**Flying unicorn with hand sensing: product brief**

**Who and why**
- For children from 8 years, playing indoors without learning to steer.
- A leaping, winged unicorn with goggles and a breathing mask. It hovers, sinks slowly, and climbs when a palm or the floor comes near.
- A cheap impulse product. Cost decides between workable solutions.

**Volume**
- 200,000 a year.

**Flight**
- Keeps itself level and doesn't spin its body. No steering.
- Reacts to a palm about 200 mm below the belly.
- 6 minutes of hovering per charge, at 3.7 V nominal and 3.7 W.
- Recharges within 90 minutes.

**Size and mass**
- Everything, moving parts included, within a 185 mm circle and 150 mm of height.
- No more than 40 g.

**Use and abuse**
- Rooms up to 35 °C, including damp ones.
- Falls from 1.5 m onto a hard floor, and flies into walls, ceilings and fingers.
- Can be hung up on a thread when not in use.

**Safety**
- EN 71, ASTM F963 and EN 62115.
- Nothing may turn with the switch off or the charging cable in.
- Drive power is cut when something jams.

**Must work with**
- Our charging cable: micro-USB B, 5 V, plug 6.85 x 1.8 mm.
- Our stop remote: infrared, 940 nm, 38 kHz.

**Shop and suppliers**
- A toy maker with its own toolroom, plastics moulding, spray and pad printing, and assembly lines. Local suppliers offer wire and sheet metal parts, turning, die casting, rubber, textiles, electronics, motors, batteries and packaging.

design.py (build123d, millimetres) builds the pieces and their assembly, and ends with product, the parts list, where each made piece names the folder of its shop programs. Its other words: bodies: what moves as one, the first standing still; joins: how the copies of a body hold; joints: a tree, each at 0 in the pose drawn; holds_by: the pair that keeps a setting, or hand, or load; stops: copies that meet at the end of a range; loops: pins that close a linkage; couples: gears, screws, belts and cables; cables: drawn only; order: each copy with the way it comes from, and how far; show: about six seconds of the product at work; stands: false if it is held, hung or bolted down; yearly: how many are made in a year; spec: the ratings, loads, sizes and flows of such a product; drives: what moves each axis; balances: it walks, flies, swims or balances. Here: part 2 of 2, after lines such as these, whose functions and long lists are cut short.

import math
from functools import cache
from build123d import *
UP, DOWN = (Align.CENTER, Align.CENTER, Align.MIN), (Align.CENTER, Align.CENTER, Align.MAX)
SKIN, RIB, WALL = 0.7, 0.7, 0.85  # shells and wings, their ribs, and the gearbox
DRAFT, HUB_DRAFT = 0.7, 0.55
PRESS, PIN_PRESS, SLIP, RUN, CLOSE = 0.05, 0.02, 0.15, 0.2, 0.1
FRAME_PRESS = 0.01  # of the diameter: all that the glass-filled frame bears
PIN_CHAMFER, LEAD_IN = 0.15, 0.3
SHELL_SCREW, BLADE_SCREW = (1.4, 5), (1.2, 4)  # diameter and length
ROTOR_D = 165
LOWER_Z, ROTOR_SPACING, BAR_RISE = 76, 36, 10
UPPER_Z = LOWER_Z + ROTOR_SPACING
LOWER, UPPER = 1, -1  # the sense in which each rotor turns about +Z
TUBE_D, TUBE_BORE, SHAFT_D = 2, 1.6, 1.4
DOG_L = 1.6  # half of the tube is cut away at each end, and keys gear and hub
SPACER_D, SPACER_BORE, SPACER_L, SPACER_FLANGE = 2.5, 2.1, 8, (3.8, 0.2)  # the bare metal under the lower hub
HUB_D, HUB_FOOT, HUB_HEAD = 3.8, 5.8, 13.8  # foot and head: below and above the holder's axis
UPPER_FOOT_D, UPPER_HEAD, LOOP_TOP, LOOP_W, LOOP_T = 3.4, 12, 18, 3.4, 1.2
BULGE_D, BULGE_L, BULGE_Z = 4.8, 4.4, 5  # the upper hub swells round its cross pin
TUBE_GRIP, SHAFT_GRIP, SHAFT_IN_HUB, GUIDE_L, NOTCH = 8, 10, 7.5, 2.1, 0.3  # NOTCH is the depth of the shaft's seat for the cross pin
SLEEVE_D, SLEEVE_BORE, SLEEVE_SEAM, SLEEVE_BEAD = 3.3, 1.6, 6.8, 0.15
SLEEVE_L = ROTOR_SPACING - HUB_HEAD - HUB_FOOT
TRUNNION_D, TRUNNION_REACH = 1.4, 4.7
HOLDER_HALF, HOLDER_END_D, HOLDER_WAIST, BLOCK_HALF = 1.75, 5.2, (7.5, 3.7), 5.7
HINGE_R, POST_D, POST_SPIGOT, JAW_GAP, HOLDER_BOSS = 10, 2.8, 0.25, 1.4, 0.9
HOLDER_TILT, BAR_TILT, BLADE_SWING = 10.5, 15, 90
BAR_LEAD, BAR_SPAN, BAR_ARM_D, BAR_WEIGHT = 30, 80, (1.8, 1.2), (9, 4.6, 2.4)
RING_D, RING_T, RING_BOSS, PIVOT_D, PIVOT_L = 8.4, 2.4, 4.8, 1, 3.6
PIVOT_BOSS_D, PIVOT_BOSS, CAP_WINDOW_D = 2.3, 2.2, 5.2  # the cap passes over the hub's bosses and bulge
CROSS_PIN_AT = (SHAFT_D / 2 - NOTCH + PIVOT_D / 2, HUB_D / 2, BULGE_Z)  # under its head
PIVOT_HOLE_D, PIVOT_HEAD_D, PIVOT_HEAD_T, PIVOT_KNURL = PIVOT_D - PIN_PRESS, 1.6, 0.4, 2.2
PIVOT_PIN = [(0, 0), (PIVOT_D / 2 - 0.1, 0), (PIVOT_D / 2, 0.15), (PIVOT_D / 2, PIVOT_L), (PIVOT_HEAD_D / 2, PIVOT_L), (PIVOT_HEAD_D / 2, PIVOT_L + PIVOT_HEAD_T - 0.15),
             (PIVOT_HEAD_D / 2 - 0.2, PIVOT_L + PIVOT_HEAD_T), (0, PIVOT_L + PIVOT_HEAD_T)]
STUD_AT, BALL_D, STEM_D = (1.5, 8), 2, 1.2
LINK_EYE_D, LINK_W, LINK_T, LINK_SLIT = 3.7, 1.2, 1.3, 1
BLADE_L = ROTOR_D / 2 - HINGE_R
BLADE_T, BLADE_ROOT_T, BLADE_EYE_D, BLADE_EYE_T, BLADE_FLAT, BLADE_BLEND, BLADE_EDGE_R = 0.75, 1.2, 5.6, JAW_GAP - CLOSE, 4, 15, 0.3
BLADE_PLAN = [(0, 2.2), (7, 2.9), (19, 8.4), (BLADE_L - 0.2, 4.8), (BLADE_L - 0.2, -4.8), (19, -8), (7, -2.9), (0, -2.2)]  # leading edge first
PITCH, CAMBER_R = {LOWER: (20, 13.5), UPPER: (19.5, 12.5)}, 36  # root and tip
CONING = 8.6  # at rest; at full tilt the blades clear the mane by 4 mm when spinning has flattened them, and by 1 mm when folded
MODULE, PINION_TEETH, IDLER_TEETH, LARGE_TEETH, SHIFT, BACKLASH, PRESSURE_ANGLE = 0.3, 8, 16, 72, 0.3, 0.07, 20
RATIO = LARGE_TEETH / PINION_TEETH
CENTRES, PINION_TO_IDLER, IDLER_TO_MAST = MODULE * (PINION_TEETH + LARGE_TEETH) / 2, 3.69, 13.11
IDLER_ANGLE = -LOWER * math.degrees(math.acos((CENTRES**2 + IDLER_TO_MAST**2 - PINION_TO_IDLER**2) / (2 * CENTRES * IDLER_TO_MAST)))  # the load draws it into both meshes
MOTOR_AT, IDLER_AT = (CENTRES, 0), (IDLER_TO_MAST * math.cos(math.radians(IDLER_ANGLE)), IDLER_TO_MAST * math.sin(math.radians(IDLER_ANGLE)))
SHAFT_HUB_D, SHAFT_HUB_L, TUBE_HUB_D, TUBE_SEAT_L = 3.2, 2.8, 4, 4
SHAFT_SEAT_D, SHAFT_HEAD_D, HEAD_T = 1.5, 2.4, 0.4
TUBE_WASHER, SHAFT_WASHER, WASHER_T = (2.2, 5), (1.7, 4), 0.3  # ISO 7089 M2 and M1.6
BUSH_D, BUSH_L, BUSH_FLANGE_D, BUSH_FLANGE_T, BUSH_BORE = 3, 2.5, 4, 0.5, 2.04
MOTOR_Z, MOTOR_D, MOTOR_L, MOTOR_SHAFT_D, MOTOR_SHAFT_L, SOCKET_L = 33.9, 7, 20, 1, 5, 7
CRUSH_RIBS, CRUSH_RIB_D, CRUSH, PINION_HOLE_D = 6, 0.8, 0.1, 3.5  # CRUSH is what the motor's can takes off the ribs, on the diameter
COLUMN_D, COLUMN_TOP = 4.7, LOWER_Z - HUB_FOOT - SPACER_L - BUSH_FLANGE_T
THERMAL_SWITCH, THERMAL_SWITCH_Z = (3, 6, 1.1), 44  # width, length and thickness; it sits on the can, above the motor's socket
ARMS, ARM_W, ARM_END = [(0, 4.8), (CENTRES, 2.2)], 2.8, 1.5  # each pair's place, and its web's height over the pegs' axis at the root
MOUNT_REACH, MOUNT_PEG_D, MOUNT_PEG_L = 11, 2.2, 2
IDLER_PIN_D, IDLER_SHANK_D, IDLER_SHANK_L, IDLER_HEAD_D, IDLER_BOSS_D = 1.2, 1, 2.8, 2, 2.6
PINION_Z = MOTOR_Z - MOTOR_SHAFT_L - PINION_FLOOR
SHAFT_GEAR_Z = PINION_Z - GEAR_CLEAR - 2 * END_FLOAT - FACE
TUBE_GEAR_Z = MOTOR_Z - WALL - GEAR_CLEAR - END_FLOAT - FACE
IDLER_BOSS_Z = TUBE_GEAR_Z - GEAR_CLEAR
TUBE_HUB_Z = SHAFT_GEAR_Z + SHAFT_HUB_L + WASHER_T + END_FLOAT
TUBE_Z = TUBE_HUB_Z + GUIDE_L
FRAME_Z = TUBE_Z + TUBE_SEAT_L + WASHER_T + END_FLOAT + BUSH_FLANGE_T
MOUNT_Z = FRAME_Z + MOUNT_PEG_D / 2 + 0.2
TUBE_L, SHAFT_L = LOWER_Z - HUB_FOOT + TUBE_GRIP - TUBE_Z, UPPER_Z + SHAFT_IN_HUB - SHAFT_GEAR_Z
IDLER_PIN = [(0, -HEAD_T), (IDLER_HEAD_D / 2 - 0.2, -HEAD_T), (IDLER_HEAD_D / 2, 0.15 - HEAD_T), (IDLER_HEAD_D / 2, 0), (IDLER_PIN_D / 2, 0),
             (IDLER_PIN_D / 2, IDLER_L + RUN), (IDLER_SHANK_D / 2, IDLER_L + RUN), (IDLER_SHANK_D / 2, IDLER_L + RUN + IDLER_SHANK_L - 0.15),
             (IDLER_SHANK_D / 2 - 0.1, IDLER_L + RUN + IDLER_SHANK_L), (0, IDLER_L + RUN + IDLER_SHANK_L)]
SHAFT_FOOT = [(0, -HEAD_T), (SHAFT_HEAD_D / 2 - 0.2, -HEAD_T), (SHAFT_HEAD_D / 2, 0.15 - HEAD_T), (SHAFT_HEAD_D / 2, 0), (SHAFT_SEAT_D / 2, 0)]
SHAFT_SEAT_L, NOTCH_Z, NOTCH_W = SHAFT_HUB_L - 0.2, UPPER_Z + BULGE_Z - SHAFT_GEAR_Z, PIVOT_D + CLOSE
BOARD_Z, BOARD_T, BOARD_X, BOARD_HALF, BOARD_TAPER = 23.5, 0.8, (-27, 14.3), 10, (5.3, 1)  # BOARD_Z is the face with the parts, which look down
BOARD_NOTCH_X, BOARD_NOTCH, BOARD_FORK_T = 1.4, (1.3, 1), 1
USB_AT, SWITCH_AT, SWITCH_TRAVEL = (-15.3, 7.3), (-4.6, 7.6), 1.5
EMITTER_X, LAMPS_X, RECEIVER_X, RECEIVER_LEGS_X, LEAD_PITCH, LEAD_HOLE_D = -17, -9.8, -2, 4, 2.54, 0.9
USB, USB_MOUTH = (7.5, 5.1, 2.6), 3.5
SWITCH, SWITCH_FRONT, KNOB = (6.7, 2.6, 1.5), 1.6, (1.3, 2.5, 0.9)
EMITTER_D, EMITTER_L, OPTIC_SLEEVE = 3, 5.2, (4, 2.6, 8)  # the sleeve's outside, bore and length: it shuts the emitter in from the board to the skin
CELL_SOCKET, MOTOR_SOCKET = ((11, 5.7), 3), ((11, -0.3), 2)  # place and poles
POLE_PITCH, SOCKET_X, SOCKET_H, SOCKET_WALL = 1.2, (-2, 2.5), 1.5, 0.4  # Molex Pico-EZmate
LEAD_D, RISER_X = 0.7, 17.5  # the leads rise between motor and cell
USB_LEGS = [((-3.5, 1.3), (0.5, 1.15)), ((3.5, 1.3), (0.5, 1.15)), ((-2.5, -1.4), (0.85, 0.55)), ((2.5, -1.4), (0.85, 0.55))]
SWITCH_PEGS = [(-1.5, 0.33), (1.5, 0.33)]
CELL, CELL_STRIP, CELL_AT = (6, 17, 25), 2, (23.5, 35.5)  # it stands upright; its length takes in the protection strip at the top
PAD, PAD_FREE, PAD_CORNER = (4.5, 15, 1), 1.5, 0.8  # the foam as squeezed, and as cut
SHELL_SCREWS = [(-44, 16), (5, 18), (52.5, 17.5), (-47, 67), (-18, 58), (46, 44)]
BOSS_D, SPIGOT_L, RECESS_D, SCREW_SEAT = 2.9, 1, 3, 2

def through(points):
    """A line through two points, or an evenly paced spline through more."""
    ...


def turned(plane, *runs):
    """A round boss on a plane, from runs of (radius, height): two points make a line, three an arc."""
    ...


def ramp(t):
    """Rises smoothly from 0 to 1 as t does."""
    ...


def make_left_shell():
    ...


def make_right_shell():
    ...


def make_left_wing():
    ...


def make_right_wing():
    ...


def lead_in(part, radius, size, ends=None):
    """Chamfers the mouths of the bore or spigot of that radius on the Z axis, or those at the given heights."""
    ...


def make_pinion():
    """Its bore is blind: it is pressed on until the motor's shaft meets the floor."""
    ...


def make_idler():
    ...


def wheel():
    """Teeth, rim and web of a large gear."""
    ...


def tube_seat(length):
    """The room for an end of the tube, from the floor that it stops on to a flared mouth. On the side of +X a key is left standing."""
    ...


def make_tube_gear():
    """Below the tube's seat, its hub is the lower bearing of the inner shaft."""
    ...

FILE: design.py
def make_shaft_gear():
    """It slides down the shaft, and is pressed over the knurl until it meets the shaft's head."""
    with BuildPart() as gear:
        add(wheel())
        Cylinder(SHAFT_HUB_D / 2, SHAFT_HUB_L, align=UP)
        Hole((SHAFT_SEAT_D - PRESS) / 2)
        lead_in(gear, (SHAFT_SEAT_D - PRESS) / 2, PIN_CHAMFER, [0])
    return gear.part


def column_d(z):
    return COLUMN_D + 2 * (COLUMN_TOP - z) * math.tan(math.radians(HUB_DRAFT))


def make_gear_frame():
    """One moulding sets all three centres. Its origin is on the mast, level with the pegs."""
    foot, top, floor, boss = (z - MOUNT_Z for z in (FRAME_Z, COLUMN_TOP, MOTOR_Z, IDLER_BOSS_Z))
    bore, seat_r, slope = (MOTOR_D + SLIP) / 2, BUSH_D * (1 - FRAME_PRESS) / 2, math.tan(math.radians(HUB_DRAFT))
    with BuildPart() as frame:
        # column
        with BuildSketch(Plane.XZ):
            Polygon((0, foot), (column_d(MOUNT_Z) / 2, foot), (column_d(MOUNT_Z) / 2, 0), (COLUMN_D / 2, top), (0, top), align=None)
        revolve(axis=Axis.Z)
        # motor socket, and the web that ties it to the column
        with Locations(MOTOR_AT):
            for end, align in ((floor + SOCKET_L, UP), (floor - WALL, DOWN)):
                radii = (bore + WALL + 0.1, bore + WALL + 0.1 - abs(end) * slope)
                Cone(*(radii if end > 0 else radii[::-1]), abs(end), align=align)
        with Locations((0, 0, foot + 0.1)):
            Box(CENTRES, WALL, floor + SOCKET_L - foot - 0.5, align=(Align.MIN, Align.CENTER, Align.MIN))
        Box(CENTRES, ARM_W, WALL, align=(Align.MIN, Align.CENTER, Align.CENTER))
        # arms of cross-shaped section, with pegs that sit in the shells; those on the column take a pull or a knock on the mast
        for x, high in ARMS:
            with BuildSketch(Plane.XY.offset(ARM_END)):
                with Locations((x, 0)):
                    Rectangle(WALL + 0.1, 2 * MOUNT_REACH)
            with BuildSketch(Plane.XY.offset(high)):
                with Locations((x, 0)):
                    Rectangle(WALL, COLUMN_D)
            loft()
            with Locations((x, 0, foot + 0.1)):
                Box(WALL + 0.1, 2 * MOUNT_REACH, ARM_END - foot - 0.1, align=UP)
            with Locations((x, 0, 0)):
                Box(ARM_W, 2 * MOUNT_REACH, WALL)
            for side in (-1, 1):
                with Locations(Plane((x, side * (MOUNT_REACH - 1), 0), z_dir=(0, side, 0))):
                    Cylinder(MOUNT_PEG_D / 2, MOUNT_PEG_L + 1, align=UP)
        chamfer(frame.edges().filter_by(GeomType.CIRCLE).filter_by(lambda e: abs(e.arc_center.Y) > MOUNT_REACH + 1), LEAD_IN)
        # two prongs that keep the motor's leads off the idler
        with Locations((CENTRES + bore, MOTOR_SOCKET[0][1], 0)):
            with GridLocations(0, POLE_PITCH + LEAD_D + RUN + WALL, 1, 2):
                Box(RISER_X + 0.7 - CENTRES - bore, WALL, 3, align=(Align.MIN, Align.CENTER, Align.MAX))
        # boss of the idler's pin, which stops on the floor of its hole
        with Locations((*IDLER_AT, boss)):
            Cone(IDLER_BOSS_D / 2, IDLER_BOSS_D / 2 - boss * slope, -boss, align=UP)
            Cylinder(IDLER_SHANK_D * (1 - FRAME_PRESS) / 2, IDLER_SHANK_L, align=UP, mode=Mode.SUBTRACT)
        # the motor's seat; it goes in and out with its pinion on
        with Locations((*MOTOR_AT, floor)):
            Cone(bore, bore + SOCKET_L * slope, SOCKET_L, align=UP, mode=Mode.SUBTRACT)
            Cylinder(PINION_HOLE_D / 2, 2 * WALL, mode=Mode.SUBTRACT)
            with PolarLocations((MOTOR_D - CRUSH + CRUSH_RIB_D) / 2, CRUSH_RIBS):
                Cylinder(CRUSH_RIB_D / 2, SOCKET_L, align=UP)
        with Locations((*MOTOR_AT, floor + SOCKET_L)):
            Cone(MOTOR_D / 2 - 0.15, MOTOR_D / 2 + LEAD_IN, 0.6, align=DOWN, mode=Mode.SUBTRACT)
        # seats of the bushes, and the way between them
        with BuildSketch(Plane.XZ):
            Polygon((0, foot), (seat_r + 0.2, foot), (seat_r, foot + LEAD_IN), (seat_r, foot + BUSH_L), (seat_r - 0.12, (foot + top) / 2),
                    (seat_r, top - BUSH_L), (seat_r, top - LEAD_IN), (seat_r + 0.2, top), (0, top), align=None)
        revolve(axis=Axis.Z, mode=Mode.SUBTRACT)
    return frame.part


def headed_pin(profile):
    with BuildPart() as pin:
        with BuildSketch(Plane.XZ):
            Polygon(*profile, align=None)
        revolve(axis=Axis.Z)
    return pin.part


def make_idler_pin():
    """The idler rests on its head; its thinner end is knurled, where the frame grips it."""
    return headed_pin(IDLER_PIN)


def make_outer_tube():
    """Hard-drawn, and used at its stock size."""
    with BuildPart() as tube:
        Cylinder(TUBE_D / 2, TUBE_L, align=UP)
        Hole(TUBE_BORE / 2)
        with Locations((0, 0, 0), (0, 0, TUBE_L)):
            Box(TUBE_D, 2 * TUBE_D, 2 * DOG_L, align=(Align.MIN, Align.CENTER, Align.CENTER), mode=Mode.SUBTRACT)
    return tube.part


def make_inner_shaft():
    """Its head holds it down under its gear, and the cross pin holds the upper hub in its notch. It is hardened, so that a knock doesn't bend it."""
    r, c = SHAFT_D / 2, PIN_CHAMFER
    with BuildPart() as shaft:
        add(headed_pin([*SHAFT_FOOT, (SHAFT_SEAT_D / 2, SHAFT_SEAT_L), (r, SHAFT_SEAT_L + 0.1), (r, SHAFT_L - c), (r - c, SHAFT_L), (0, SHAFT_L)]))
        with Locations((r, 0, NOTCH_Z)):
            Box(2 * NOTCH, 2 * SHAFT_D, NOTCH_W, mode=Mode.SUBTRACT)
    return shaft.part


# ================================================================ rotor heads
# A head is drawn with its origin on the holder's axis and its blades along X; the bar leads them in the sense of turning.
def pivot_way(sense):
    """The direction of the bar's pivot."""
    return Vector(0, 1, 0).rotate(Axis.Z, sense * BAR_LEAD)


def hub_d(z):
    """A hub is widest at the holder's axis, and has draft toward both ends."""
    return HUB_D - 2 * abs(z) * math.tan(math.radians(HUB_DRAFT))


def hub_pivots():
    """The two blind holes for the bar's pivot pins; a hub is drawn with them along Y."""
    planes = [Plane((0, 0, BAR_RISE), z_dir=(0, side, 0)) for side in (1, -1)]
    return [Solid.make_cylinder((PIVOT_D + SLIP) / 2, HUB_D, plane.offset(RING_BOSS - PIVOT_L - CLOSE)) for plane in planes]


def hub_arms(sense):
    """The domed trunnions of the holder, and the bosses of the bar's pivots."""
    with BuildPart() as arms:
        with BuildSketch(Plane.XY.rotated((0, 0, -sense * BAR_LEAD))):
            SlotOverall(2 * TRUNNION_REACH, TRUNNION_D)
            split(bisect_by=Plane.XZ)
        revolve(axis=Axis((0, 0, 0), Vector(1, 0, 0).rotate(Axis.Z, -sense * BAR_LEAD)))
        with Locations((0, 0, BAR_RISE)):
            Cylinder(PIVOT_BOSS_D / 2, 2 * PIVOT_BOSS, rotation=(90, 0, 0))
    return arms.solids()


def lower_hub_bore():
    """The seat of the tube, and the neck in which the inner shaft runs."""
    guide, floor = (SHAFT_D + CLOSE) / 2, TUBE_GRIP - HUB_FOOT
    with BuildPart() as bore:
        with BuildSketch(Plane.XZ):
            Polygon((0, floor), (TUBE_BORE / 2, floor), (TUBE_BORE / 2, HUB_HEAD - GUIDE_L - 0.2), (guide, HUB_HEAD - GUIDE_L), (guide, HUB_HEAD), (0, HUB_HEAD), align=None)
        revolve(axis=Axis.Z)
        add(Pos(0, 0, floor) * Rot(180, 0, 0) * tube_seat(TUBE_GRIP))
    return bore.part


def make_lower_hub():
    with BuildPart() as hub:
        with BuildSketch(Plane.XZ):
            Polygon((0, -HUB_FOOT), *[(hub_d(z) / 2, z) for z in (-HUB_FOOT, 0, HUB_HEAD)], (0, HUB_HEAD), align=None)
        revolve(axis=Axis.Z)
        lead_in(hub, hub_d(HUB_HEAD) / 2, 0.2, [HUB_HEAD])
        add(hub_arms(LOWER))
        add([lower_hub_bore(), *hub_pivots()], mode=Mode.SUBTRACT)
    return hub.part


def upper_hub_bore():
    """It slides on until the shaft meets its floor, which brings the notch to the cross pin's hole."""
    r = (SHAFT_D + PRESS) / 2
    with BuildPart() as bore:
        with BuildSketch(Plane.XZ):
            Polygon((0, -HUB_FOOT), (r + LEAD_IN, -HUB_FOOT), (r, SHAFT_IN_HUB - SHAFT_GRIP), (r, SHAFT_IN_HUB), (0, SHAFT_IN_HUB), align=None)
        revolve(axis=Axis.Z)
    return bore.part


def make_upper_hub():
    with BuildPart() as hub:
        with BuildSketch(Plane.XZ):
            with BuildLine():
                low, high = ((hub_d(z) / 2, z) for z in (BULGE_Z - BULGE_L / 2, BULGE_Z + BULGE_L / 2))
                Polyline(high, (hub_d(UPPER_HEAD) / 2, UPPER_HEAD), (0, UPPER_HEAD), (0, -HUB_FOOT), (UPPER_FOOT_D / 2 - 0.04, -HUB_FOOT),
                         (UPPER_FOOT_D / 2, -HOLDER_HALF - 1), *[(hub_d(z) / 2, z) for z in (-HOLDER_HALF - 0.6, 0)], low)
                ThreePointArc(low, (BULGE_D / 2, BULGE_Z), high)
            make_face()
        revolve(axis=Axis.Z)
        lead_in(hub, hub_d(UPPER_HEAD) / 2, 0.2, [UPPER_HEAD])
        with BuildSketch(Plane.XZ):  # hanging loop
            with Locations((0, UPPER_HEAD)):
                Ellipse(LOOP_W / 2, LOOP_TOP - UPPER_HEAD)
            with Locations((0, (UPPER_HEAD + LOOP_TOP) / 2 - 0.4)):
                Ellipse(LOOP_W / 2 - 1, (LOOP_TOP - UPPER_HEAD) / 2 - 0.8, mode=Mode.SUBTRACT)
            with Locations((0, UPPER_HEAD - 0.6)):
                Rectangle(2 * LOOP_W, LOOP_TOP, align=(Align.CENTER, Align.MAX), mode=Mode.SUBTRACT)
        extrude(amount=LOOP_T / 2, both=True)
        add(hub_arms(UPPER))
        with Locations(Plane(CROSS_PIN_AT, z_dir=(0, 1, 0))):  # the cross pin's hole grazes the bore, and its head has a flat seat
            Hole(PIVOT_HOLE_D / 2)
            Cylinder((PIVOT_HEAD_D + RUN) / 2, 1, align=UP, mode=Mode.SUBTRACT)
        add([upper_hub_bore(), *hub_pivots()], mode=Mode.SUBTRACT)
    return hub.part


def make_mast_sleeve():
    """It takes a knock on the upper head down to the lower hub. A bead marks its parting line."""
    r, bore, slope = SLEEVE_D / 2, SLEEVE_BORE / 2, math.tan(math.radians(HUB_DRAFT))
    below, above = SLEEVE_SEAM * slope, (SLEEVE_L - SLEEVE_SEAM) * slope
    with BuildPart() as sleeve:
        with BuildSketch(Plane.XZ):
            Polygon((bore + below, 0), (r - below, 0), (r, SLEEVE_SEAM - 2 * SLEEVE_BEAD), (r + SLEEVE_BEAD, SLEEVE_SEAM), (r, SLEEVE_SEAM + 2 * SLEEVE_BEAD),
                    (r - above, SLEEVE_L), (bore + above, SLEEVE_L), (bore, SLEEVE_SEAM), align=None)
        revolve(axis=Axis.Z)
    return sleeve.part


def window(z, half_height, tilt):
    """The width of a window round the hub whose edge meets the hub at that tilt."""
    return hub_d(z) / math.cos(math.radians(tilt)) + 2 * half_height * math.tan(math.radians(tilt))


def holder_plate(side):
    """What holder and cap share: a jaw on that side of the axis, a block in the middle, a window and half a bearing for each trunnion."""
    with BuildPart() as plate:
        with BuildSketch():
            SlotCenterToCenter(2 * HINGE_R, HOLDER_END_D)
            Ellipse(*HOLDER_WAIST)
            RectangleRounded(HUB_D + RUN, window(0, HOLDER_HALF, HOLDER_TILT), 0.7, mode=Mode.SUBTRACT)
        extrude(amount=side * HOLDER_HALF)
        with GridLocations(2 * (BLOCK_HALF + HINGE_R), 0, 2, 1):
            Box(2 * HINGE_R, 2 * HINGE_R, JAW_GAP, mode=Mode.SUBTRACT)
        Cylinder((TRUNNION_D + RUN) / 2, 2 * TRUNNION_REACH + 0.4, rotation=(0, 90, 0), mode=Mode.SUBTRACT)
    return plate.part


def studs(sense):
    """The places of the two ball studs, with Z pointing from each ball back along its stem."""
    return [Plane((side * STUD_AT[0], side * sense * STUD_AT[1], 0), x_dir=(0, 0, 1), z_dir=(0, -side * sense, 0)) for side in (1, -1)]


def ball_stud(length):
    neck = math.sqrt(BALL_D**2 - STEM_D**2) / 2
    return turned(Plane.XY, [(0, -BALL_D / 2), (BALL_D / 2, 0), (STEM_D / 2, neck)], [(STEM_D / 2, neck), (STEM_D / 2, 1.5), (0.85, 2.8), (0.85, length), (0, length)])


def holder(sense):
    with BuildPart() as part:
        add(holder_plate(-1))
        with GridLocations(2 * HINGE_R, 0, 2, 1):  # hinge posts of the blades, with bosses below
            with Locations((0, 0, -HOLDER_HALF - HOLDER_BOSS)):
                Cylinder(POST_D / 2, HOLDER_HALF + HOLDER_BOSS + JAW_GAP / 2 + POST_SPIGOT, align=UP)
            Hole(0.8 * BLADE_SCREW[0] / 2)
        for stud in studs(sense):
            with Locations(stud.origin + stud.z_dir * (STUD_AT[1] - HOLDER_WAIST[1] - 0.2)):
                Box(2.2, 2, HOLDER_HALF, align=DOWN)
            add(stud * ball_stud(STUD_AT[1] - HOLDER_WAIST[1] - 0.1))
    return part.part


def make_lower_holder():
    return holder(LOWER)


def make_upper_holder():
    return holder(UPPER)


def make_holder_cap():
    with BuildPart() as cap:
        add(holder_plate(1))
        Hole(CAP_WINDOW_D / 2)
        with GridLocations(2 * HINGE_R, 0, 2, 1):
            Cylinder((POST_D + SLIP) / 2, JAW_GAP / 2 + POST_SPIGOT, align=UP, mode=Mode.SUBTRACT)
            Hole((BLADE_SCREW[0] + RUN) / 2)
    return cap.part


def make_stabilizer_bar():
    """Along X, pivoting about Y. The upper head takes the same piece, turned over."""
    length, width, thick = BAR_WEIGHT
    with BuildPart() as bar:
        with GridLocations(BAR_SPAN - length, 0, 2, 1):
            Box(length, width, thick)
        fillet(bar.edges().filter_by(Axis.Z), width / 2 - 0.3)
        fillet(bar.edges().filter_by(Plane.XY), 0.7)
        with PolarLocations(RING_D / 2 - 1, 2):  # tapered arms, which bend evenly away from a knock
            Cone(BAR_ARM_D[0] / 2, BAR_ARM_D[1] / 2, (BAR_SPAN - RING_D) / 2 - length + 2, rotation=(0, 90, 0), align=UP)
        Cylinder(RING_D / 2, RING_T)
        Box(2.6, 2 * RING_BOSS, RING_T)
        for stud in studs(LOWER):
            add(Rot(0, 0, -BAR_LEAD) * (stud * ball_stud(STUD_AT[1] - 3)))
        with BuildSketch():
            RectangleRounded(window(BAR_RISE, RING_T / 2, BAR_TILT), 2 * PIVOT_BOSS + RUN, 0.7)
        extrude(amount=RING_T, both=True, mode=Mode.SUBTRACT)
        Cylinder(PIVOT_HOLE_D / 2, 2 * RING_BOSS, rotation=(90, 0, 0), mode=Mode.SUBTRACT)
    return bar.part


def make_pivot_pin():
    """Knurled under its head, where the bar grips it; its plain tip runs in the hub. A fifth one is the upper hub's cross pin."""
    return headed_pin(PIVOT_PIN)


def make_link():
    with BuildPart() as link:
        with BuildSketch():
            Rectangle(LINK_W, BAR_RISE)
            with GridLocations(0, BAR_RISE, 1, 2):
                Circle(LINK_EYE_D / 2)
        extrude(amount=LINK_T / 2, both=True)
        fillet(link.edges().filter_by(Axis.Z).filter_by(lambda e: abs(abs(e.center().X) - LINK_W / 2) < 0.01), 1)
        with GridLocations(0, BAR_RISE, 1, 2):  # sockets, slit so that they spring over the balls
            Sphere((BALL_D + SLIP) / 2, mode=Mode.SUBTRACT)
        with GridLocations(0, BAR_RISE + LINK_EYE_D, 1, 2):
            Box(LINK_SLIT, LINK_EYE_D, LINK_T, mode=Mode.SUBTRACT)
    return link.part


def blade_arc(x, sense, lift=0, half=12):
    """The middle line of the blade's section at x from its hinge: flat in the jaws, then pitched, cambered and coned."""
    blend, out = ramp((x - BLADE_FLAT) / BLADE_BLEND), max(x - BLADE_FLAT, 0) / (BLADE_L - BLADE_FLAT)
    root, tip = PITCH[sense]
    slope = math.tan(math.radians(root + (tip - root) * out))
    rise = CONING * (1 - max(1 - out, 0) ** 2.4)
    return [Vector(x, sense * y, lift * math.hypot(1, blend * slope) + blend * (rise + slope * y - y * (y + 3) / (2 * CAMBER_R))) for y in (-half, 0, half)]


def blade_sheet(section, first=-2, last=BLADE_L + 2):
    """A loft along the blade; section gives the closed outline at x."""
    count = round((last - first) / 2)
    return Solid.make_loft([section(first + (last - first) * k / count) for k in range(count + 1)])


def blade(sense):
    def section(x):
        thick = BLADE_ROOT_T + (BLADE_T - BLADE_ROOT_T) * ramp((x - BLADE_FLAT) / (1.5 * BLADE_BLEND))
        top, bottom = blade_arc(x, sense, thick / 2), blade_arc(x, sense, -thick / 2)
        return Wire([through(top), through([top[-1], bottom[-1]]), through(bottom[::-1]), through([bottom[0], top[0]])])

    with BuildPart() as part:
        add(blade_sheet(section))
        with BuildSketch():
            plan = Polygon(*[(x, sense * y) for x, y in BLADE_PLAN][::-sense], align=None)
            fillet(plan.vertices().filter_by_position(Axis.X, 1, BLADE_L), 3.5)
        extrude(amount=15, both=True, mode=Mode.INTERSECT)
        fillet([e for face in part.faces().sort_by(SortBy.AREA)[-2:] for e in face.edges() if e.bounding_box().max.X > 1], BLADE_EDGE_R)
        Cylinder(BLADE_EYE_D / 2, BLADE_EYE_T)
        Hole((POST_D + RUN) / 2)
    return part.part


def make_lower_blade():
    return blade(LOWER)


def make_upper_blade():
    return blade(UPPER)


# ================================================================ board, and what is made to go with it
def board_outline():
    (x0, x1), (wide, deep), x = BOARD_X, BOARD_NOTCH, BOARD_NOTCH_X
    edge = [(x0, BOARD_HALF - 0.5), (x0 + 0.5, BOARD_HALF), (x - wide / 2 - LEAD_IN, BOARD_HALF), (x - wide / 2, BOARD_HALF - LEAD_IN), (x - wide / 2, BOARD_HALF - deep),
            (x + wide / 2, BOARD_HALF - deep), (x + wide / 2, BOARD_HALF - LEAD_IN), (x + wide / 2 + LEAD_IN, BOARD_HALF),
            (x1 - BOARD_TAPER[0], BOARD_HALF), (x1, BOARD_HALF - BOARD_TAPER[1])]
    return edge + [(x, -y) for x, y in edge[::-1]]


def make_board():
    """Parts on top as drawn; it is fitted upside down, so its Y runs against the product's."""
    leads = [(EMITTER_X, k * LEAD_PITCH / 2) for k in (-1, 1)] + [(RECEIVER_LEGS_X, k * LEAD_PITCH) for k in (-1, 0, 1)]
    with BuildPart() as board:
        with BuildSketch():
            Polygon(*board_outline()[::-1], align=None)
            with Locations(leads + [(SWITCH_AT[0] + x, -SWITCH_AT[1] - y) for x, y in SWITCH_PEGS]):
                Circle(LEAD_HOLE_D / 2, mode=Mode.SUBTRACT)
            for (x, y), size in USB_LEGS:
                with Locations((USB_AT[0] + x, -USB_AT[1] - y)):
                    SlotOverall(max(size), min(size), rotation=90 * (size[1] > size[0]), mode=Mode.SUBTRACT)
        extrude(amount=BOARD_T)
    return board.part


def make_optical_sleeve():
    with BuildPart() as sleeve:
        Cylinder(OPTIC_SLEEVE[0] / 2, OPTIC_SLEEVE[2], align=DOWN)
        Hole(OPTIC_SLEEVE[1] / 2)
    return sleeve.part


def make_foam_pad():
    with BuildPart() as pad:
        with BuildSketch():
            RectangleRounded(PAD[0], PAD[1], PAD_CORNER)
        extrude(amount=PAD_FREE)
    return pad.part


# ================================================================ bought parts
def make_motor():
    with BuildPart() as can:
        Cylinder(MOTOR_D / 2, MOTOR_L, align=UP)
        chamfer(can.edges().filter_by(GeomType.CIRCLE), 0.3)
        with Locations((0, 0, MOTOR_L - 1.6)):  # seam of the brush cap
            Torus(MOTOR_D / 2, 0.12, mode=Mode.SUBTRACT)
        Cylinder((MOTOR_SHAFT_D + 0.04) / 2, MOTOR_L - 2, align=UP, mode=Mode.SUBTRACT)
    return can.part


def make_motor_rotor():
    with BuildPart() as shaft:
        with Locations((0, 0, -MOTOR_SHAFT_L)):
            Cylinder(MOTOR_SHAFT_D / 2, MOTOR_SHAFT_L + MOTOR_L - 2.1, align=UP)
        lead_in(shaft, MOTOR_SHAFT_D / 2, 0.1)
    return shaft.part


def make_thermal_switch():
    """It is drawn with the adhesive that beds it on the motor's can. Its insulated upper tab is soldered to the plus terminal."""
    wide, long, thick = THERMAL_SWITCH
    outward = (Align.MIN, Align.CENTER, Align.MIN)
    with BuildPart() as switch:
        Box(MOTOR_D / 2 + thick, wide, long, align=outward)
        with Locations((0, POLE_PITCH / 2, long)):
            Box(MOTOR_D / 2 + 0.2, 1, MOTOR_Z + MOTOR_L - 0.8 - THERMAL_SWITCH_Z - long, align=outward)
        Cylinder(MOTOR_D / 2, 3 * MOTOR_L, mode=Mode.SUBTRACT)
    return switch.part


def flanged(d, bore, length, flange_d, flange_t):
    with BuildPart() as sleeve:
        Cylinder(flange_d / 2, flange_t, align=DOWN)
        Cylinder(d / 2, length, align=UP)
        Hole(bore / 2)
    return sleeve.part


def make_bush():
    with BuildPart() as bush:
        add(flanged(BUSH_D, BUSH_BORE, BUSH_L, BUSH_FLANGE_D, BUSH_FLANGE_T))
        lead_in(bush, BUSH_D / 2, PIN_CHAMFER, [BUSH_L])
    return bush.part


def make_mast_spacer():
    """An eyelet on the tube, with its flange under the lower hub: it takes a knock on the mast down to the column, past the gears."""
    return flanged(SPACER_D, SPACER_BORE, SPACER_L - SPACER_FLANGE[1], *SPACER_FLANGE)


def make_washer(bore, outside):
    with BuildPart() as ring:
        Cylinder(outside / 2, WASHER_T, align=UP)
        Hole(bore / 2)
    return ring.part


def make_cell():
    """The pouch, and the taped protection strip on its upper end."""
    thick, wide, long = CELL
    with BuildPart() as cell:
        with Locations((0, 0, -long / 2)):
            Box(thick, wide, long - CELL_STRIP, align=UP)
        fillet(cell.edges().filter_by(Axis.Z), 1.2)
        with Locations((0, 0, long / 2)):
            Box(thick - 1.5, wide - 1.5, CELL_STRIP, align=DOWN)
    return cell.part


def make_lead_plug(poles, tight=0):
    """It is pressed up into its socket, and a key on one side lets it in one way only."""
    with BuildPart() as plug:
        with BuildSketch(Plane.XY.offset(-SOCKET_WALL)):
            x0, x1, half = SOCKET_X[0] + 2 * SOCKET_WALL, SOCKET_X[1], (poles * POLE_PITCH + 0.3 - tight) / 2
            Polygon((x0, -half), (x1, -half), (x1, half), (x0 + 1.2, half), (x0 + 1.2, half + SOCKET_WALL), (x0, half + SOCKET_WALL), align=None)
        extrude(amount=SOCKET_WALL - SOCKET_H)
    return plug.part


def make_lead_socket(poles):
    """It hangs under the board, and the leads leave toward +X."""
    with BuildPart() as socket:
        with Locations((SOCKET_X[0], 0, 0)):
            Box(SOCKET_X[1] - SOCKET_X[0], (poles + 1.5) * POLE_PITCH, SOCKET_H, align=(Align.MIN, Align.CENTER, Align.MAX))
        add(make_lead_plug(poles, PRESS), mode=Mode.SUBTRACT)
    return socket.part


def make_usb_socket():
    """Micro-USB B: it takes a plug of 6.85 x 1.8. It hangs under the board, with its mouth toward +Y."""
    wide, deep, high = USB
    with BuildPart() as socket:
        with BuildSketch(Plane.XZ.offset(-USB_MOUTH)):
            Polygon((-wide / 2, -high), (wide / 2, -high), (wide / 2, -1), (wide / 2 - 1, 0), (1 - wide / 2, 0), (-wide / 2, -1), align=None)
        extrude(amount=deep)
        with BuildSketch(Plane.XZ.offset(-USB_MOUTH)):
            Polygon((-3.45, 0.3 - high), (3.45, 0.3 - high), (3.45, -1.2), (2.7, -0.45), (-2.7, -0.45), (-3.45, -1.2), align=None)
            with Locations((0, 0.9 - high)):
                Rectangle(5, 0.6, mode=Mode.SUBTRACT)
        extrude(amount=3.5, mode=Mode.SUBTRACT)
    return socket.part


def make_switch():
    with BuildPart() as case:
        with Locations((0, SWITCH_FRONT - SWITCH[1] / 2, 0)):
            Box(*SWITCH, align=DOWN)
        with Locations(SWITCH_PEGS):
            Cylinder(0.38, 0.5, align=UP)
        with Locations((0, SWITCH_FRONT, -SWITCH[2] / 2)):
            Box(KNOB[0] + SWITCH_TRAVEL, 2.2, KNOB[2] + 0.06, mode=Mode.SUBTRACT)
        with Locations((0, SWITCH_FRONT - 0.8, -SWITCH[2] / 2)):
            Box(KNOB[0] + SWITCH_TRAVEL + 1.4, 0.66, KNOB[2] + 0.06, mode=Mode.SUBTRACT)
    return case.part


def make_switch_knob():
    with BuildPart() as knob:
        with Locations((0, SWITCH_FRONT - 0.8, -SWITCH[2] / 2)):
            Box(KNOB[0] + 1.2, 0.6, KNOB[2])
            Box(KNOB[0], KNOB[1] + 0.8, KNOB[2], align=(Align.CENTER, Align.MIN, Align.CENTER))
    return knob.part


def make_emitter():
    """A T-1 lamp, 3 mm, without a flange. It sits on the board and looks down."""
    with BuildPart() as lamp:
        Cylinder(EMITTER_D / 2, EMITTER_L, align=DOWN)
        fillet(lamp.edges().sort_by(Axis.Z)[0], EMITTER_D / 2 - 0.05)
        with GridLocations(0, LEAD_PITCH, 1, 2):
            Box(0.5, 0.4, BOARD_T + 0.5, align=UP)
    return lamp.part


def make_receiver():
    """It lies on its back under the board, lens down, with its three legs bent into the holes: OUT at +Y, GND, and the supply at -Y."""
    legs = RECEIVER_LEGS_X - RECEIVER_X
    with BuildPart() as receiver:
        with Locations((1, 0, 0)):
            Box(6.95, 5, 2.8, align=DOWN)
        with Locations((0, 0, -2.8)):
            Sphere(2)
        with GridLocations(0, LEAD_PITCH, 1, 3):
            with Locations((legs - 1, 0, -1)):
                Box(2.4, 0.5, 0.4)
            with Locations((legs, 0, -1)):
                Box(0.4, 0.5, BOARD_T + 1.5, align=UP)
    return receiver.part


def make_screw(d, length):
    """A pan-head tapping screw with a cross recess."""
    head, high = 1.9 * d, 0.83 * d
    with BuildPart() as screw:
        with BuildSketch(Plane.XZ):
            Polygon((0, -length), (0.09 * d, -length), (d / 2, 0.8 * d - length), (d / 2, 0), (head / 2, 0), (head / 2, 0.6 * high), (0.34 * head, high), (0, high), align=None)
        revolve(axis=Axis.Z)
        with Locations((0, 0, high)):
            for turn in (0, 90):
                Box(d, 0.2 * d, high, rotation=(0, 0, turn), mode=Mode.SUBTRACT)
    return screw.part


# ================================================================ places
FLANK = Plane.XZ.location
HEADS = {"lower": (LOWER, Pos(0, 0, LOWER_Z)), "upper": (UPPER, Pos(0, 0, UPPER_Z))}
ON = SWITCH_TRAVEL / 2


def meshing(phase, teeth, other_teeth, way):
    """The angle of a gear that meshes, in the direction way, with one that stands at phase."""
    return way + 180 - 180 / other_teeth + (way - phase) * teeth / other_teeth


def left_ball(sense):
    return min((stud.origin for stud in studs(sense)), key=lambda p: p.Y)


PINION_PHASE = meshing(0, LARGE_TEETH, PINION_TEETH, 0)
IDLER_PHASE = meshing(PINION_PHASE, PINION_TEETH, IDLER_TEETH, math.degrees(math.atan2(IDLER_AT[1], IDLER_AT[0] - MOTOR_AT[0])))
SHAFT_GEAR_PHASE = meshing(IDLER_PHASE, IDLER_TEETH, LARGE_TEETH, IDLER_ANGLE + 180)
LOWER_TURN, UPPER_TURN = Rot(0, 0, LOWER * BAR_LEAD), Rot(0, 0, UPPER * BAR_LEAD)  # hubs and shafts; the tube's gear turns with them by whole teeth

if __name__ == "__main__":
    bush, cap, bar, link, pin, pad = make_bush(), make_holder_cap(), make_stabilizer_bar(), make_link(), make_pivot_pin(), make_foam_pad()
    lower_blade, upper_blade = make_lower_blade(), make_upper_blade()
    shell_screw, blade_screw = make_screw(*SHELL_SCREW), make_screw(*BLADE_SCREW)

    hinges = [Rot(0, 0, turn) * Pos(HINGE_R, 0, 0) for turn in (0, 180)]
    pins = [head * Plane((0, 0, BAR_RISE), z_dir=pivot_way(sense) * side).offset(RING_BOSS - PIVOT_L).location for sense, head in HEADS.values() for side in (1, -1)]
    pins.append(Pos(0, 0, UPPER_Z) * UPPER_TURN * Plane(CROSS_PIN_AT, z_dir=(0, 1, 0)).offset(-PIVOT_L).location)
    assembly = Compound(children=[
        FLANK * make_left_shell(),  # Left shell-1
        FLANK * make_right_shell(),  # Right shell-1
        FLANK * make_left_wing(),  # Left wing-1
        FLANK * make_right_wing(),  # Right wing-1
        *[FLANK * Pos(*p, -SCREW_SEAT) * Rot(180, 0, 0) * shell_screw for p in SHELL_SCREWS],  # Shell screw
        Pos(0, 0, MOUNT_Z) * make_gear_frame(),  # Gear frame-1
        Pos(0, 0, FRAME_Z) * bush,  # Bush-1
        Pos(0, 0, COLUMN_TOP) * Rot(180, 0, 0) * bush,  # Bush-2
        Pos(*MOTOR_AT, MOTOR_Z) * make_motor(),  # Motor-1
        Pos(*MOTOR_AT, MOTOR_Z) * make_motor_rotor(),  # Motor rotor-1
        Pos(*MOTOR_AT, THERMAL_SWITCH_Z) * make_thermal_switch(),  # Thermal switch-1
        Pos(*MOTOR_AT, PINION_Z) * Rot(0, 0, PINION_PHASE) * make_pinion(),  # Pinion-1
        Pos(*IDLER_AT, SHAFT_GEAR_Z) * Rot(0, 0, IDLER_PHASE) * make_idler(),  # Idler-1
        Pos(*IDLER_AT, SHAFT_GEAR_Z) * make_idler_pin(),  # Idler pin-1
        Pos(0, 0, TUBE_GEAR_Z) * LOWER_TURN * make_tube_gear(),  # Tube gear-1
        Pos(0, 0, SHAFT_GEAR_Z) * Rot(0, 0, SHAFT_GEAR_PHASE) * make_shaft_gear(),  # Shaft gear-1
        Pos(0, 0, TUBE_Z + TUBE_SEAT_L) * make_washer(*TUBE_WASHER),  # Tube washer-1
        Pos(0, 0, SHAFT_GEAR_Z + SHAFT_HUB_L) * make_washer(*SHAFT_WASHER),  # Shaft washer-1
        Pos(0, 0, TUBE_Z) * LOWER_TURN * make_outer_tube(),  # Outer tube-1
        Pos(0, 0, SHAFT_GEAR_Z) * UPPER_TURN * make_inner_shaft(),  # Inner shaft-1
        Pos(0, 0, LOWER_Z - HUB_FOOT - SPACER_FLANGE[1]) * Rot(180, 0, 0) * make_mast_spacer(),  # Mast spacer-1
        Pos(0, 0, LOWER_Z) * LOWER_TURN * make_lower_hub(),  # Lower hub-1
        Pos(0, 0, LOWER_Z + HUB_HEAD) * make_mast_sleeve(),  # Mast sleeve-1
        Pos(0, 0, UPPER_Z) * UPPER_TURN * make_upper_hub(),  # Upper hub-1
        Pos(0, 0, LOWER_Z) * make_lower_holder(),  # Lower holder-1
        Pos(0, 0, UPPER_Z) * make_upper_holder(),  # Upper holder-1
        *[head * cap for _, head in HEADS.values()],  # Holder cap
        *[Pos(0, 0, LOWER_Z) * hinge * lower_blade for hinge in hinges],  # Lower blade
        *[Pos(0, 0, UPPER_Z) * hinge * upper_blade for hinge in hinges],  # Upper blade
        *[head * hinge * Pos(0, 0, HOLDER_HALF) * blade_screw for _, head in HEADS.values() for hinge in hinges],  # Blade screw
        Pos(0, 0, LOWER_Z + BAR_RISE) * Rot(0, 0, BAR_LEAD) * bar,  # Stabilizer bar-1
        Pos(0, 0, UPPER_Z + BAR_RISE) * Rot(180, 0, 0) * Rot(0, 0, BAR_LEAD) * bar,  # Stabilizer bar-2
        *[place * pin for place in pins],  # Pivot pin
        *[head * Pos(left_ball(sense)) * Pos(0, 0, BAR_RISE / 2) * Rot(90, 0, 0) * link for sense, head in HEADS.values()],  # Link
        Pos(0, 0, BOARD_Z + BOARD_T) * Rot(180, 0, 0) * make_board(),  # Board-1
        Pos(*USB_AT, BOARD_Z) * make_usb_socket(),  # Charging socket-1
        Pos(*SWITCH_AT, BOARD_Z) * make_switch(),  # Switch-1
        Pos(SWITCH_AT[0] + ON, SWITCH_AT[1], BOARD_Z) * make_switch_knob(),  # Switch knob-1
        Pos(EMITTER_X, 0, BOARD_Z) * make_emitter(),  # Infrared emitter-1
        Pos(EMITTER_X, 0, BOARD_Z) * make_optical_sleeve(),  # Optical sleeve-1
        Pos(RECEIVER_X, 0, BOARD_Z) * make_receiver(),  # Infrared receiver-1
        Pos(*MOTOR_SOCKET[0], BOARD_Z) * make_lead_socket(MOTOR_SOCKET[1]),  # Motor socket-1
        Pos(*MOTOR_SOCKET[0], BOARD_Z) * make_lead_plug(MOTOR_SOCKET[1]),  # Motor plug-1
        Pos(*CELL_SOCKET[0], BOARD_Z) * make_lead_socket(CELL_SOCKET[1]),  # Cell socket-1
        Pos(*CELL_SOCKET[0], BOARD_Z) * make_lead_plug(CELL_SOCKET[1]),  # Cell plug-1
        Pos(CELL_AT[0], 0, CELL_AT[1]) * make_cell(),  # Cell-1
        *[Pos(CELL_AT[0], side * CELL[1] / 2, CELL_AT[1]) * Rot(-90 * side, 0, 0) * pad for side in (-1, 1)],  # Foam pad
    ])


# ================================================================ the product
BELOW, ABOVE, FROM_LEFT, FROM_RIGHT = [0, 0, -1], [0, 0, 1], [0, -1, 0], [0, 1, 0]


def head_parts(name, number):
    """The bodies, joints, loop, stops and order of assembly of one rotor head."""
    (sense, head), title = HEADS[name], name.title()
    z, pivot, ball = head.position.Z, pivot_way(sense), head.position + left_ball(sense)
    hub, base, cap, bar, link = f"{title} hub-1", f"{title} holder-1", f"Holder cap-{number}", f"Stabilizer bar-{number}", f"Link-{number}"
    screws, pins = ([f"{piece}-{k}" for k in (2 * number - 1, 2 * number)] for piece in ("Blade screw", "Pivot pin"))
    blades = [f"{title} blade-{k}" for k in (1, 2)]

    def hinge(body, on, at, axis, reach):
        return {"name": f"{name} {body}", "type": "hinge", "on": f"{name} {on}", "moves": f"{name} {body}", "at": at, "axis": axis,
                "range": [-reach, reach], "holds_by": "load"}

    return {
        "bodies": {f"{name} bar": [bar, *pins], f"{name} holder": [base, cap, *screws], f"{name} link": [link],
                   f"{name} blade 1": blades[:1], f"{name} blade 2": blades[1:]},
        "joints": [hinge("bar", "rotor", [0, 0, z + BAR_RISE], pivot, BAR_TILT), hinge("holder", "rotor", [0, 0, z], [1, 0, 0], HOLDER_TILT),
                   hinge("blade 1", "holder", [HINGE_R, 0, z], ABOVE, BLADE_SWING), hinge("blade 2", "holder", [-HINGE_R, 0, z], ABOVE, BLADE_SWING),
                   {"name": f"{name} link", "type": "ball", "on": f"{name} bar", "moves": f"{name} link", "at": ball + Vector(0, 0, BAR_RISE), "axis": [0, 1, 0],
                    "range": {"tilt": [-12, 12], "lean": [-12, 12], "turn": [-20, 20]}}],
        "loop": {"between": [f"{name} link", f"{name} holder"], "type": "ball", "at": ball, "axis": [0, 1, 0]},
        "joins": [[pin, bar, "press"] for pin in pins],
        "stops": [{"joint": f"{name} bar", "at": end, "between": [bar, hub]} for end in (-BAR_TILT, BAR_TILT)],
        "group": {"group": f"{name} head", "steps": [
            {"put": [hub]}, {"put": [base], "from": BELOW, "travel": 10}, {"put": blades, "from": ABOVE, "travel": 4},
            {"put": [cap], "from": ABOVE, "travel": 22}, {"put": screws, "from": ABOVE, "travel": 6}, {"put": [bar], "from": ABOVE, "travel": 12},
            *[{"put": [pin], "from": pivot * side, "travel": 6} for pin, side in zip(pins, (1, -1))], {"put": [link], "from": FROM_LEFT, "travel": 4}]}}


lower, upper = head_parts("lower", 1), head_parts("upper", 2)
SKIN_PINK, WING_PINK, HEAD_PINK, BLADE_PINK = "#eba4c6 plastic", "#f0559c plastic", "#e8489e plastic", "#f7a6d6 plastic"
MOTOR = "coreless motor 720, 7 x 20 mm, 3.7 V, 5 W, 50000 rpm unloaded, 0.66 ohm, with knurled 1 mm shaft, CCW seen from the shaft's end with its white lead on plus"
SLIDE_SWITCH = "slide switch MSK-12C02, SPDT, 12 V 50 mA, knob 2.5 mm"


def made(name, material, finish, **more):
    return {name: {"folder": name.lower().replace(" ", "_"), "material": material, "finish": finish, **more}}


def tapping(size):
    return {"bought": f"TAPPING {size[0]}x{size[1]}"}


def connector(name, poles):
    """The socket on the board, and the plug that comes crimped on the leads."""
    sold = f"Molex Pico-EZmate, {poles} poles, 1.2 mm, keyed, 2.5 A"
    return {f"{name} socket": {"bought": f"socket 78171, {sold}", "finish": "black plastic", "material": "PA6", "grams": 0.012 * poles},
            f"{name} plug": {"bought": f"plug 78172, {sold}", "finish": "white plastic", "material": "PA6", "grams": 0.012 * poles}}


def leads(colours, socket, start, way):
    """From the terminals about start, down between motor and cell, and round the board's rear edge into their plug."""
    (x, y), poles = socket
    return [{"d": LEAD_D, "finish": f"{colour} plastic", "through": [
        ["body", [start[0], start[1] + off, start[2]], way], ["body", [RISER_X, (start[1] + y) / 2 + off, start[2] - 3], BELOW],
        ["body", [RISER_X, y + off, MOTOR_Z + 2], BELOW], ["body", [RISER_X, y + off, BOARD_Z + 2.5], BELOW],
        ["body", [x + SOCKET_X[1], y + off, BOARD_Z - (SOCKET_WALL + SOCKET_H) / 2], [-1, 0, 0]]]}
        for colour, off in zip(colours, (((poles - 1) / 2 - k) * POLE_PITCH for k in range(poles)))]


# A remote and a charging cable come loose in the box, and are left out
product = {
    "name": "Flying unicorn with hand sensing",
    "yearly": 200000,
    "pieces": {
        **made("Left shell", "PP", SKIN_PINK), **made("Right shell", "PP", SKIN_PINK),
        **made("Left wing", "PP", WING_PINK, set=True), **made("Right wing", "PP", WING_PINK, set=True),
        **made("Gear frame", "PA6-GF30", SKIN_PINK),  # it keeps its grip on the warm motor
        **made("Pinion", "PA6", "#efe8d2 plastic"), **made("Idler", "PA6", "#efe8d2 plastic"),  # greased; acetal won't fill their rims
        **made("Tube gear", "acetal (POM)", "white plastic"), **made("Shaft gear", "acetal (POM)", "white plastic"),
        **made("Idler pin", "stainless steel 304", "stainless steel"),
        **made("Outer tube", "stainless steel 304", "stainless steel"), **made("Inner shaft", "stainless steel 420", "stainless steel"),
        **made("Lower hub", "acetal (POM)", HEAD_PINK), **made("Upper hub", "acetal (POM)", HEAD_PINK),  # they set the shafts' end float, and mustn't swell in damp air
        **made("Mast sleeve", "PP", "#ee7fbd plastic"),
        **made("Lower holder", "ABS", HEAD_PINK), **made("Upper holder", "ABS", HEAD_PINK), **made("Holder cap", "ABS", HEAD_PINK),
        **made("Lower blade", "PP", BLADE_PINK), **made("Upper blade", "PP", BLADE_PINK),
        **made("Stabilizer bar", "PA6", "#f070b4 plastic"), **made("Link", "acetal (POM)", "#f070b4 plastic", flexible=True),
        **made("Pivot pin", "cold-heading steel C10C", "nickel"),
        **made("Board", "FR4", "green"), **made("Optical sleeve", "silicone", "black rubber"), **made("Foam pad", "foam", "black foam"),
        "Motor": {"bought": MOTOR, "finish": "nickel", "material": "steel", "grams": 3.25},
        "Motor rotor": {"bought": MOTOR, "finish": "stainless steel", "material": "steel", "grams": 0.15},
        "Thermal switch": {"bought": "thermal cut-out, bimetal, opens at 80 to 90 C, 9 V 3 A, 6 x 3 x 1.1 with tabs", "finish": "black plastic", "material": "PA6", "grams": 0.1},
        "Bush": {"bought": "flanged oil bush 2 x 3 x 2.5, sintered bronze", "finish": "bronze", "material": "sintered bronze", "grams": 0.1},
        "Mast spacer": {"bought": "eyelet 2.5 x 2.1 x 8, nickel-plated brass", "finish": "nickel", "material": "brass", "grams": 0.11},
        "Tube washer": {"bought": "ISO7089 M2"},
        "Shaft washer": {"bought": "washer ISO 7089 M1.6, 1.7 x 4 x 0.3", "finish": "stainless steel", "material": "stainless steel 304", "grams": 0.02},
        "Cell": {"bought": "lithium polymer cell 601723, 3.7 V 130 mAh 25C, with protection strip and 10 k thermistor, 6 x 17 x 25 overall",
                 "finish": "aluminium", "material": "aluminium", "grams": 3.4},
        **connector("Motor", MOTOR_SOCKET[1]), **connector("Cell", CELL_SOCKET[1]),
        "Charging socket": {"bought": "micro-USB B socket 10118194, 5 V", "finish": "nickel", "material": "steel", "grams": 0.2},
        "Switch": {"bought": SLIDE_SWITCH, "finish": "nickel", "material": "steel", "grams": 0.07},
        "Switch knob": {"bought": SLIDE_SWITCH, "finish": "black plastic", "material": "PA6", "grams": 0.01},
        "Infrared emitter": {"bought": "infrared LED 3 mm, flangeless, 940 nm, 1.3 V 50 mA 0.07 W", "finish": "clear", "material": "epoxy", "grams": 0.08},
        "Infrared receiver": {"bought": "infrared receiver TSOP38238, 38 kHz, 2.5 to 5.5 V", "finish": "black plastic", "material": "epoxy", "grams": 0.22},
        "Shell screw": tapping(SHELL_SCREW), "Blade screw": tapping(BLADE_SCREW),
    },
    "bodies": {
        "body": ["Left shell-1"],
        "switch": ["Switch knob-1"],
        "motor": ["Motor rotor-1", "Pinion-1"],
        "idler": ["Idler-1"],
        # Washers, spacer and sleeve are loose and captive; each is counted with one rotor
        "lower rotor": ["Outer tube-1", "Tube gear-1", "Tube washer-1", "Mast spacer-1", "Lower hub-1"],
        "upper rotor": ["Inner shaft-1", "Shaft gear-1", "Shaft washer-1", "Mast sleeve-1", "Upper hub-1", "Pivot pin-5"],
        **lower["bodies"], **upper["bodies"],
    },
    "joins": [
        ["Left wing-1", "Left shell-1", "stake"], ["Right wing-1", "Right shell-1", "stake"],
        ["Bush-1", "Gear frame-1", "press"], ["Bush-2", "Gear frame-1", "press"], ["Motor-1", "Gear frame-1", "press"],
        ["Pinion-1", "Motor rotor-1", "press"], ["Idler pin-1", "Gear frame-1", "press"],
        ["Thermal switch-1", "Motor-1", "glue"],
        ["Tube gear-1", "Outer tube-1", "press"], ["Lower hub-1", "Outer tube-1", "press"],
        ["Shaft gear-1", "Inner shaft-1", "press"], ["Pivot pin-5", "Upper hub-1", "press"],
        *lower["joins"], *upper["joins"],
        *[[f"{part}-1", "Board-1", "solder"] for part in ("Charging socket", "Switch", "Infrared emitter", "Infrared receiver", "Motor socket", "Cell socket")],
        ["Motor plug-1", "Motor socket-1", "press"], ["Cell plug-1", "Cell socket-1", "press"],
        ["Optical sleeve-1", "Infrared emitter-1", "press"],
        ["Foam pad-1", "Cell-1", "glue"], ["Foam pad-2", "Cell-1", "glue"],  # the pads are cut from self-adhesive tape
    ],
    "joints": [
        {"name": "lower rotor", "type": "hinge", "on": "body", "moves": "lower rotor", "at": [0, 0, COLUMN_TOP], "axis": ABOVE},
        {"name": "upper rotor", "type": "hinge", "on": "body", "moves": "upper rotor", "at": [0, 0, TUBE_HUB_Z], "axis": ABOVE},
        {"name": "motor", "type": "hinge", "on": "body", "moves": "motor", "at": [*MOTOR_AT, MOTOR_Z], "axis": ABOVE},
        {"name": "idler", "type": "hinge", "on": "body", "moves": "idler", "at": [*IDLER_AT, SHAFT_GEAR_Z], "axis": ABOVE},
        {"name": "switch", "type": "slide", "on": "body", "moves": "switch", "at": [*SWITCH_AT, BOARD_Z], "axis": [1, 0, 0], "range": [-SWITCH_TRAVEL, 0],
         "holds_by": ["Switch knob-1", "Switch-1"]},
        *lower["joints"], *upper["joints"],
    ],
    "loops": [lower["loop"], upper["loop"]],
    "stops": [*[{"joint": "switch", "at": end, "between": ["Switch knob-1", "Switch-1"]} for end in (-SWITCH_TRAVEL, 0)], *lower["stops"], *upper["stops"]],
    "couples": [
        {"follows": "motor", "drive": "lower rotor", "ratio": -RATIO, "between": ["Pinion-1", "Tube gear-1"]},
        {"follows": "idler", "drive": "motor", "ratio": -PINION_TEETH / IDLER_TEETH, "between": ["Idler-1", "Pinion-1"]},
        {"follows": "upper rotor", "drive": "idler", "ratio": -IDLER_TEETH / LARGE_TEETH, "between": ["Shaft gear-1", "Idler-1"]},
    ],
    # One motor turns both rotors through 9 : 1 at 88 %. By estimate, with 7 % of the lift lost on the body, hovering takes 5.1 mN m at 3050 rpm and 1 A, and the winding
    # loses 0.65 W. With 0.46 ohm in cell and board, and the winding warm, lift is 1.5 times the weight on a full cell, 1.2 at 3.7 V and 1.1 at 3.55 V.
    # Rated is at 1.25 A, peak at 2.5 A. The torque of both rotors is listed on the lower
    "drives": [{"joint": "lower rotor", "by": ["Motor-1", "Motor rotor-1"], "rated": 0.0065, "peak": 0.0135, "speed": 21000, "brake": False}],
    "balances": True,
    "stands": False,
    # Rails: VBAT, 3.7 V from the cell through the 1.5 A resettable fuse F1, 1 A in the hover and 2.5 A at most; VCC, VBAT behind the MOSFET Q2 (4 A), for motor and
    # controller; VBUS, 5 V 0.12 A from the socket to the charger, which watches the cell's thermistor and lights the red lamp in the belly until the cell is full.
    # Switch: it carries only the gate of Q2, which cuts VCC when the switch is off or the charging cable is in, whatever the controller or Q1 do.
    # Motor: VCC to the low-side MOSFET Q1 (5.7 A) and its shunt, by the white (plus) and black leads; the controller cuts it when the shunt shows a jam.
    # The thermal switch on the can breaks the white lead; the controller then stays off until the toy has been switched off and on.
    # Cell: the red, white (thermistor) and black leads. All leads are 28 AWG. Emitter, receiver, lamps and switch sit on the board.
    "cables": [*leads(("white",), MOTOR_SOCKET, (CENTRES + (MOTOR_D + THERMAL_SWITCH[2]) / 2, 0, THERMAL_SWITCH_Z + 0.1), [0.9, 0, -1]),
               leads(("white", "black"), MOTOR_SOCKET, (CENTRES + MOTOR_D / 2 - 0.1, 0, MOTOR_Z + MOTOR_L - 0.8), [1, 0, -0.3])[1],
               *leads(("red", "white", "black"), CELL_SOCKET, (CELL_AT[0], 2.5, CELL_AT[1] + CELL[2] / 2), ABOVE)],
    "order": [
        {"group": "tube", "steps": [{"put": ["Outer tube-1"]}, {"put": ["Tube gear-1"], "from": BELOW, "travel": 6}, {"put": ["Tube washer-1"], "from": ABOVE, "travel": 48}]},
        {"group": "shaft", "steps": [{"put": ["Inner shaft-1"]}, {"put": ["Shaft gear-1"], "from": ABOVE, "travel": 96}, {"put": ["Shaft washer-1"], "from": ABOVE, "travel": 94}]},
        {"group": "motor", "steps": [{"put": ["Motor-1", "Motor rotor-1"]}, {"put": ["Pinion-1"], "from": BELOW, "travel": 5},
                                      {"put": ["Thermal switch-1"], "from": [1, 0, 0], "travel": 5}]},
        {"group": "idler", "steps": [{"put": ["Idler pin-1"]}, {"put": ["Idler-1"], "from": ABOVE, "travel": 9}]},
        lower["group"], upper["group"],
        {"group": "drive", "steps": [
            {"put": ["Gear frame-1"]}, {"put": ["Bush-1"], "from": BELOW, "travel": 10}, {"put": ["Bush-2"], "from": ABOVE, "travel": 5},
            {"put": ["@motor"], "from": ABOVE, "travel": 35}, {"put": ["@tube"], "from": BELOW, "travel": 52}, {"put": ["Mast spacer-1"], "from": ABOVE, "travel": 18},
            # The lower head is pressed home with the hub of the tube's gear on an anvil. The upper head only slides on, and is pinned in a cradle.
            {"put": ["@lower head"], "from": ABOVE, "travel": 20}, {"put": ["@idler"], "from": BELOW, "travel": 10}, {"put": ["@shaft"], "from": BELOW, "travel": 98},
            {"put": ["Mast sleeve-1"], "from": ABOVE, "travel": 32}, {"put": ["@upper head"], "from": ABOVE, "travel": 16},
            {"put": ["Pivot pin-5"], "from": pivot_way(UPPER), "travel": 12}]},
        {"group": "board", "steps": [
            {"put": ["Board-1"]}, {"put": ["Charging socket-1"], "from": BELOW, "travel": 4}, {"put": ["Switch-1", "Switch knob-1"], "from": BELOW, "travel": 4},
            {"put": ["Motor socket-1", "Cell socket-1"], "from": BELOW, "travel": 4},
            {"put": ["Infrared emitter-1", "Infrared receiver-1"], "from": BELOW, "travel": 6}, {"put": ["Optical sleeve-1"], "from": BELOW, "travel": 8}]},
        {"group": "cell", "steps": [{"put": ["Cell-1"]}, {"put": ["Foam pad-1"], "from": FROM_LEFT, "travel": 3}, {"put": ["Foam pad-2"], "from": FROM_RIGHT, "travel": 3}]},
        {"group": "right side", "steps": [{"put": ["Right shell-1"]}, {"put": ["Right wing-1"], "from": FROM_RIGHT, "travel": 8}]},
        {"put": ["Left shell-1"]}, {"put": ["Left wing-1"], "from": FROM_LEFT, "travel": 8},
        {"put": ["@board"], "from": FROM_RIGHT, "travel": 16}, {"put": ["@drive"], "from": FROM_RIGHT, "travel": 30}, {"put": ["@cell"], "from": FROM_RIGHT, "travel": 18},
        *[{"put": [f"{name} plug-1"], "path": [[0, 0, -2], [0, 14, 0]]} for name in ("Motor", "Cell")],
        {"put": ["@right side"], "from": FROM_RIGHT, "travel": 20},
        {"put": [f"Shell screw-{k + 1}" for k in range(len(SHELL_SCREWS))], "from": FROM_RIGHT, "travel": 18},
    ],
    "show": [
        {"move": {"switch": -SWITCH_TRAVEL}, "seconds": 0.3}, {"move": {"switch": 0}, "seconds": 0.3}, {"light": True, "seconds": 0.3},
        {"move": {"lower rotor": 360}, "seconds": 1.4},
        {"move": {"lower rotor": 1080, "lower bar": 10, "upper bar": -10}, "seconds": 1.3, "steady": True},
        {"move": {"lower rotor": 1800, "lower bar": -10, "upper bar": 10}, "seconds": 1.3, "steady": True},
        {"move": {"lower rotor": 2520, "lower bar": 0, "upper bar": 0}, "seconds": 1.3, "steady": True},
    ],
    "spec": {"size": [ROTOR_D, None, 130], "grams": 30, "volts": 3.7, "watts": 3.7, "run_hours": 0.1},
}
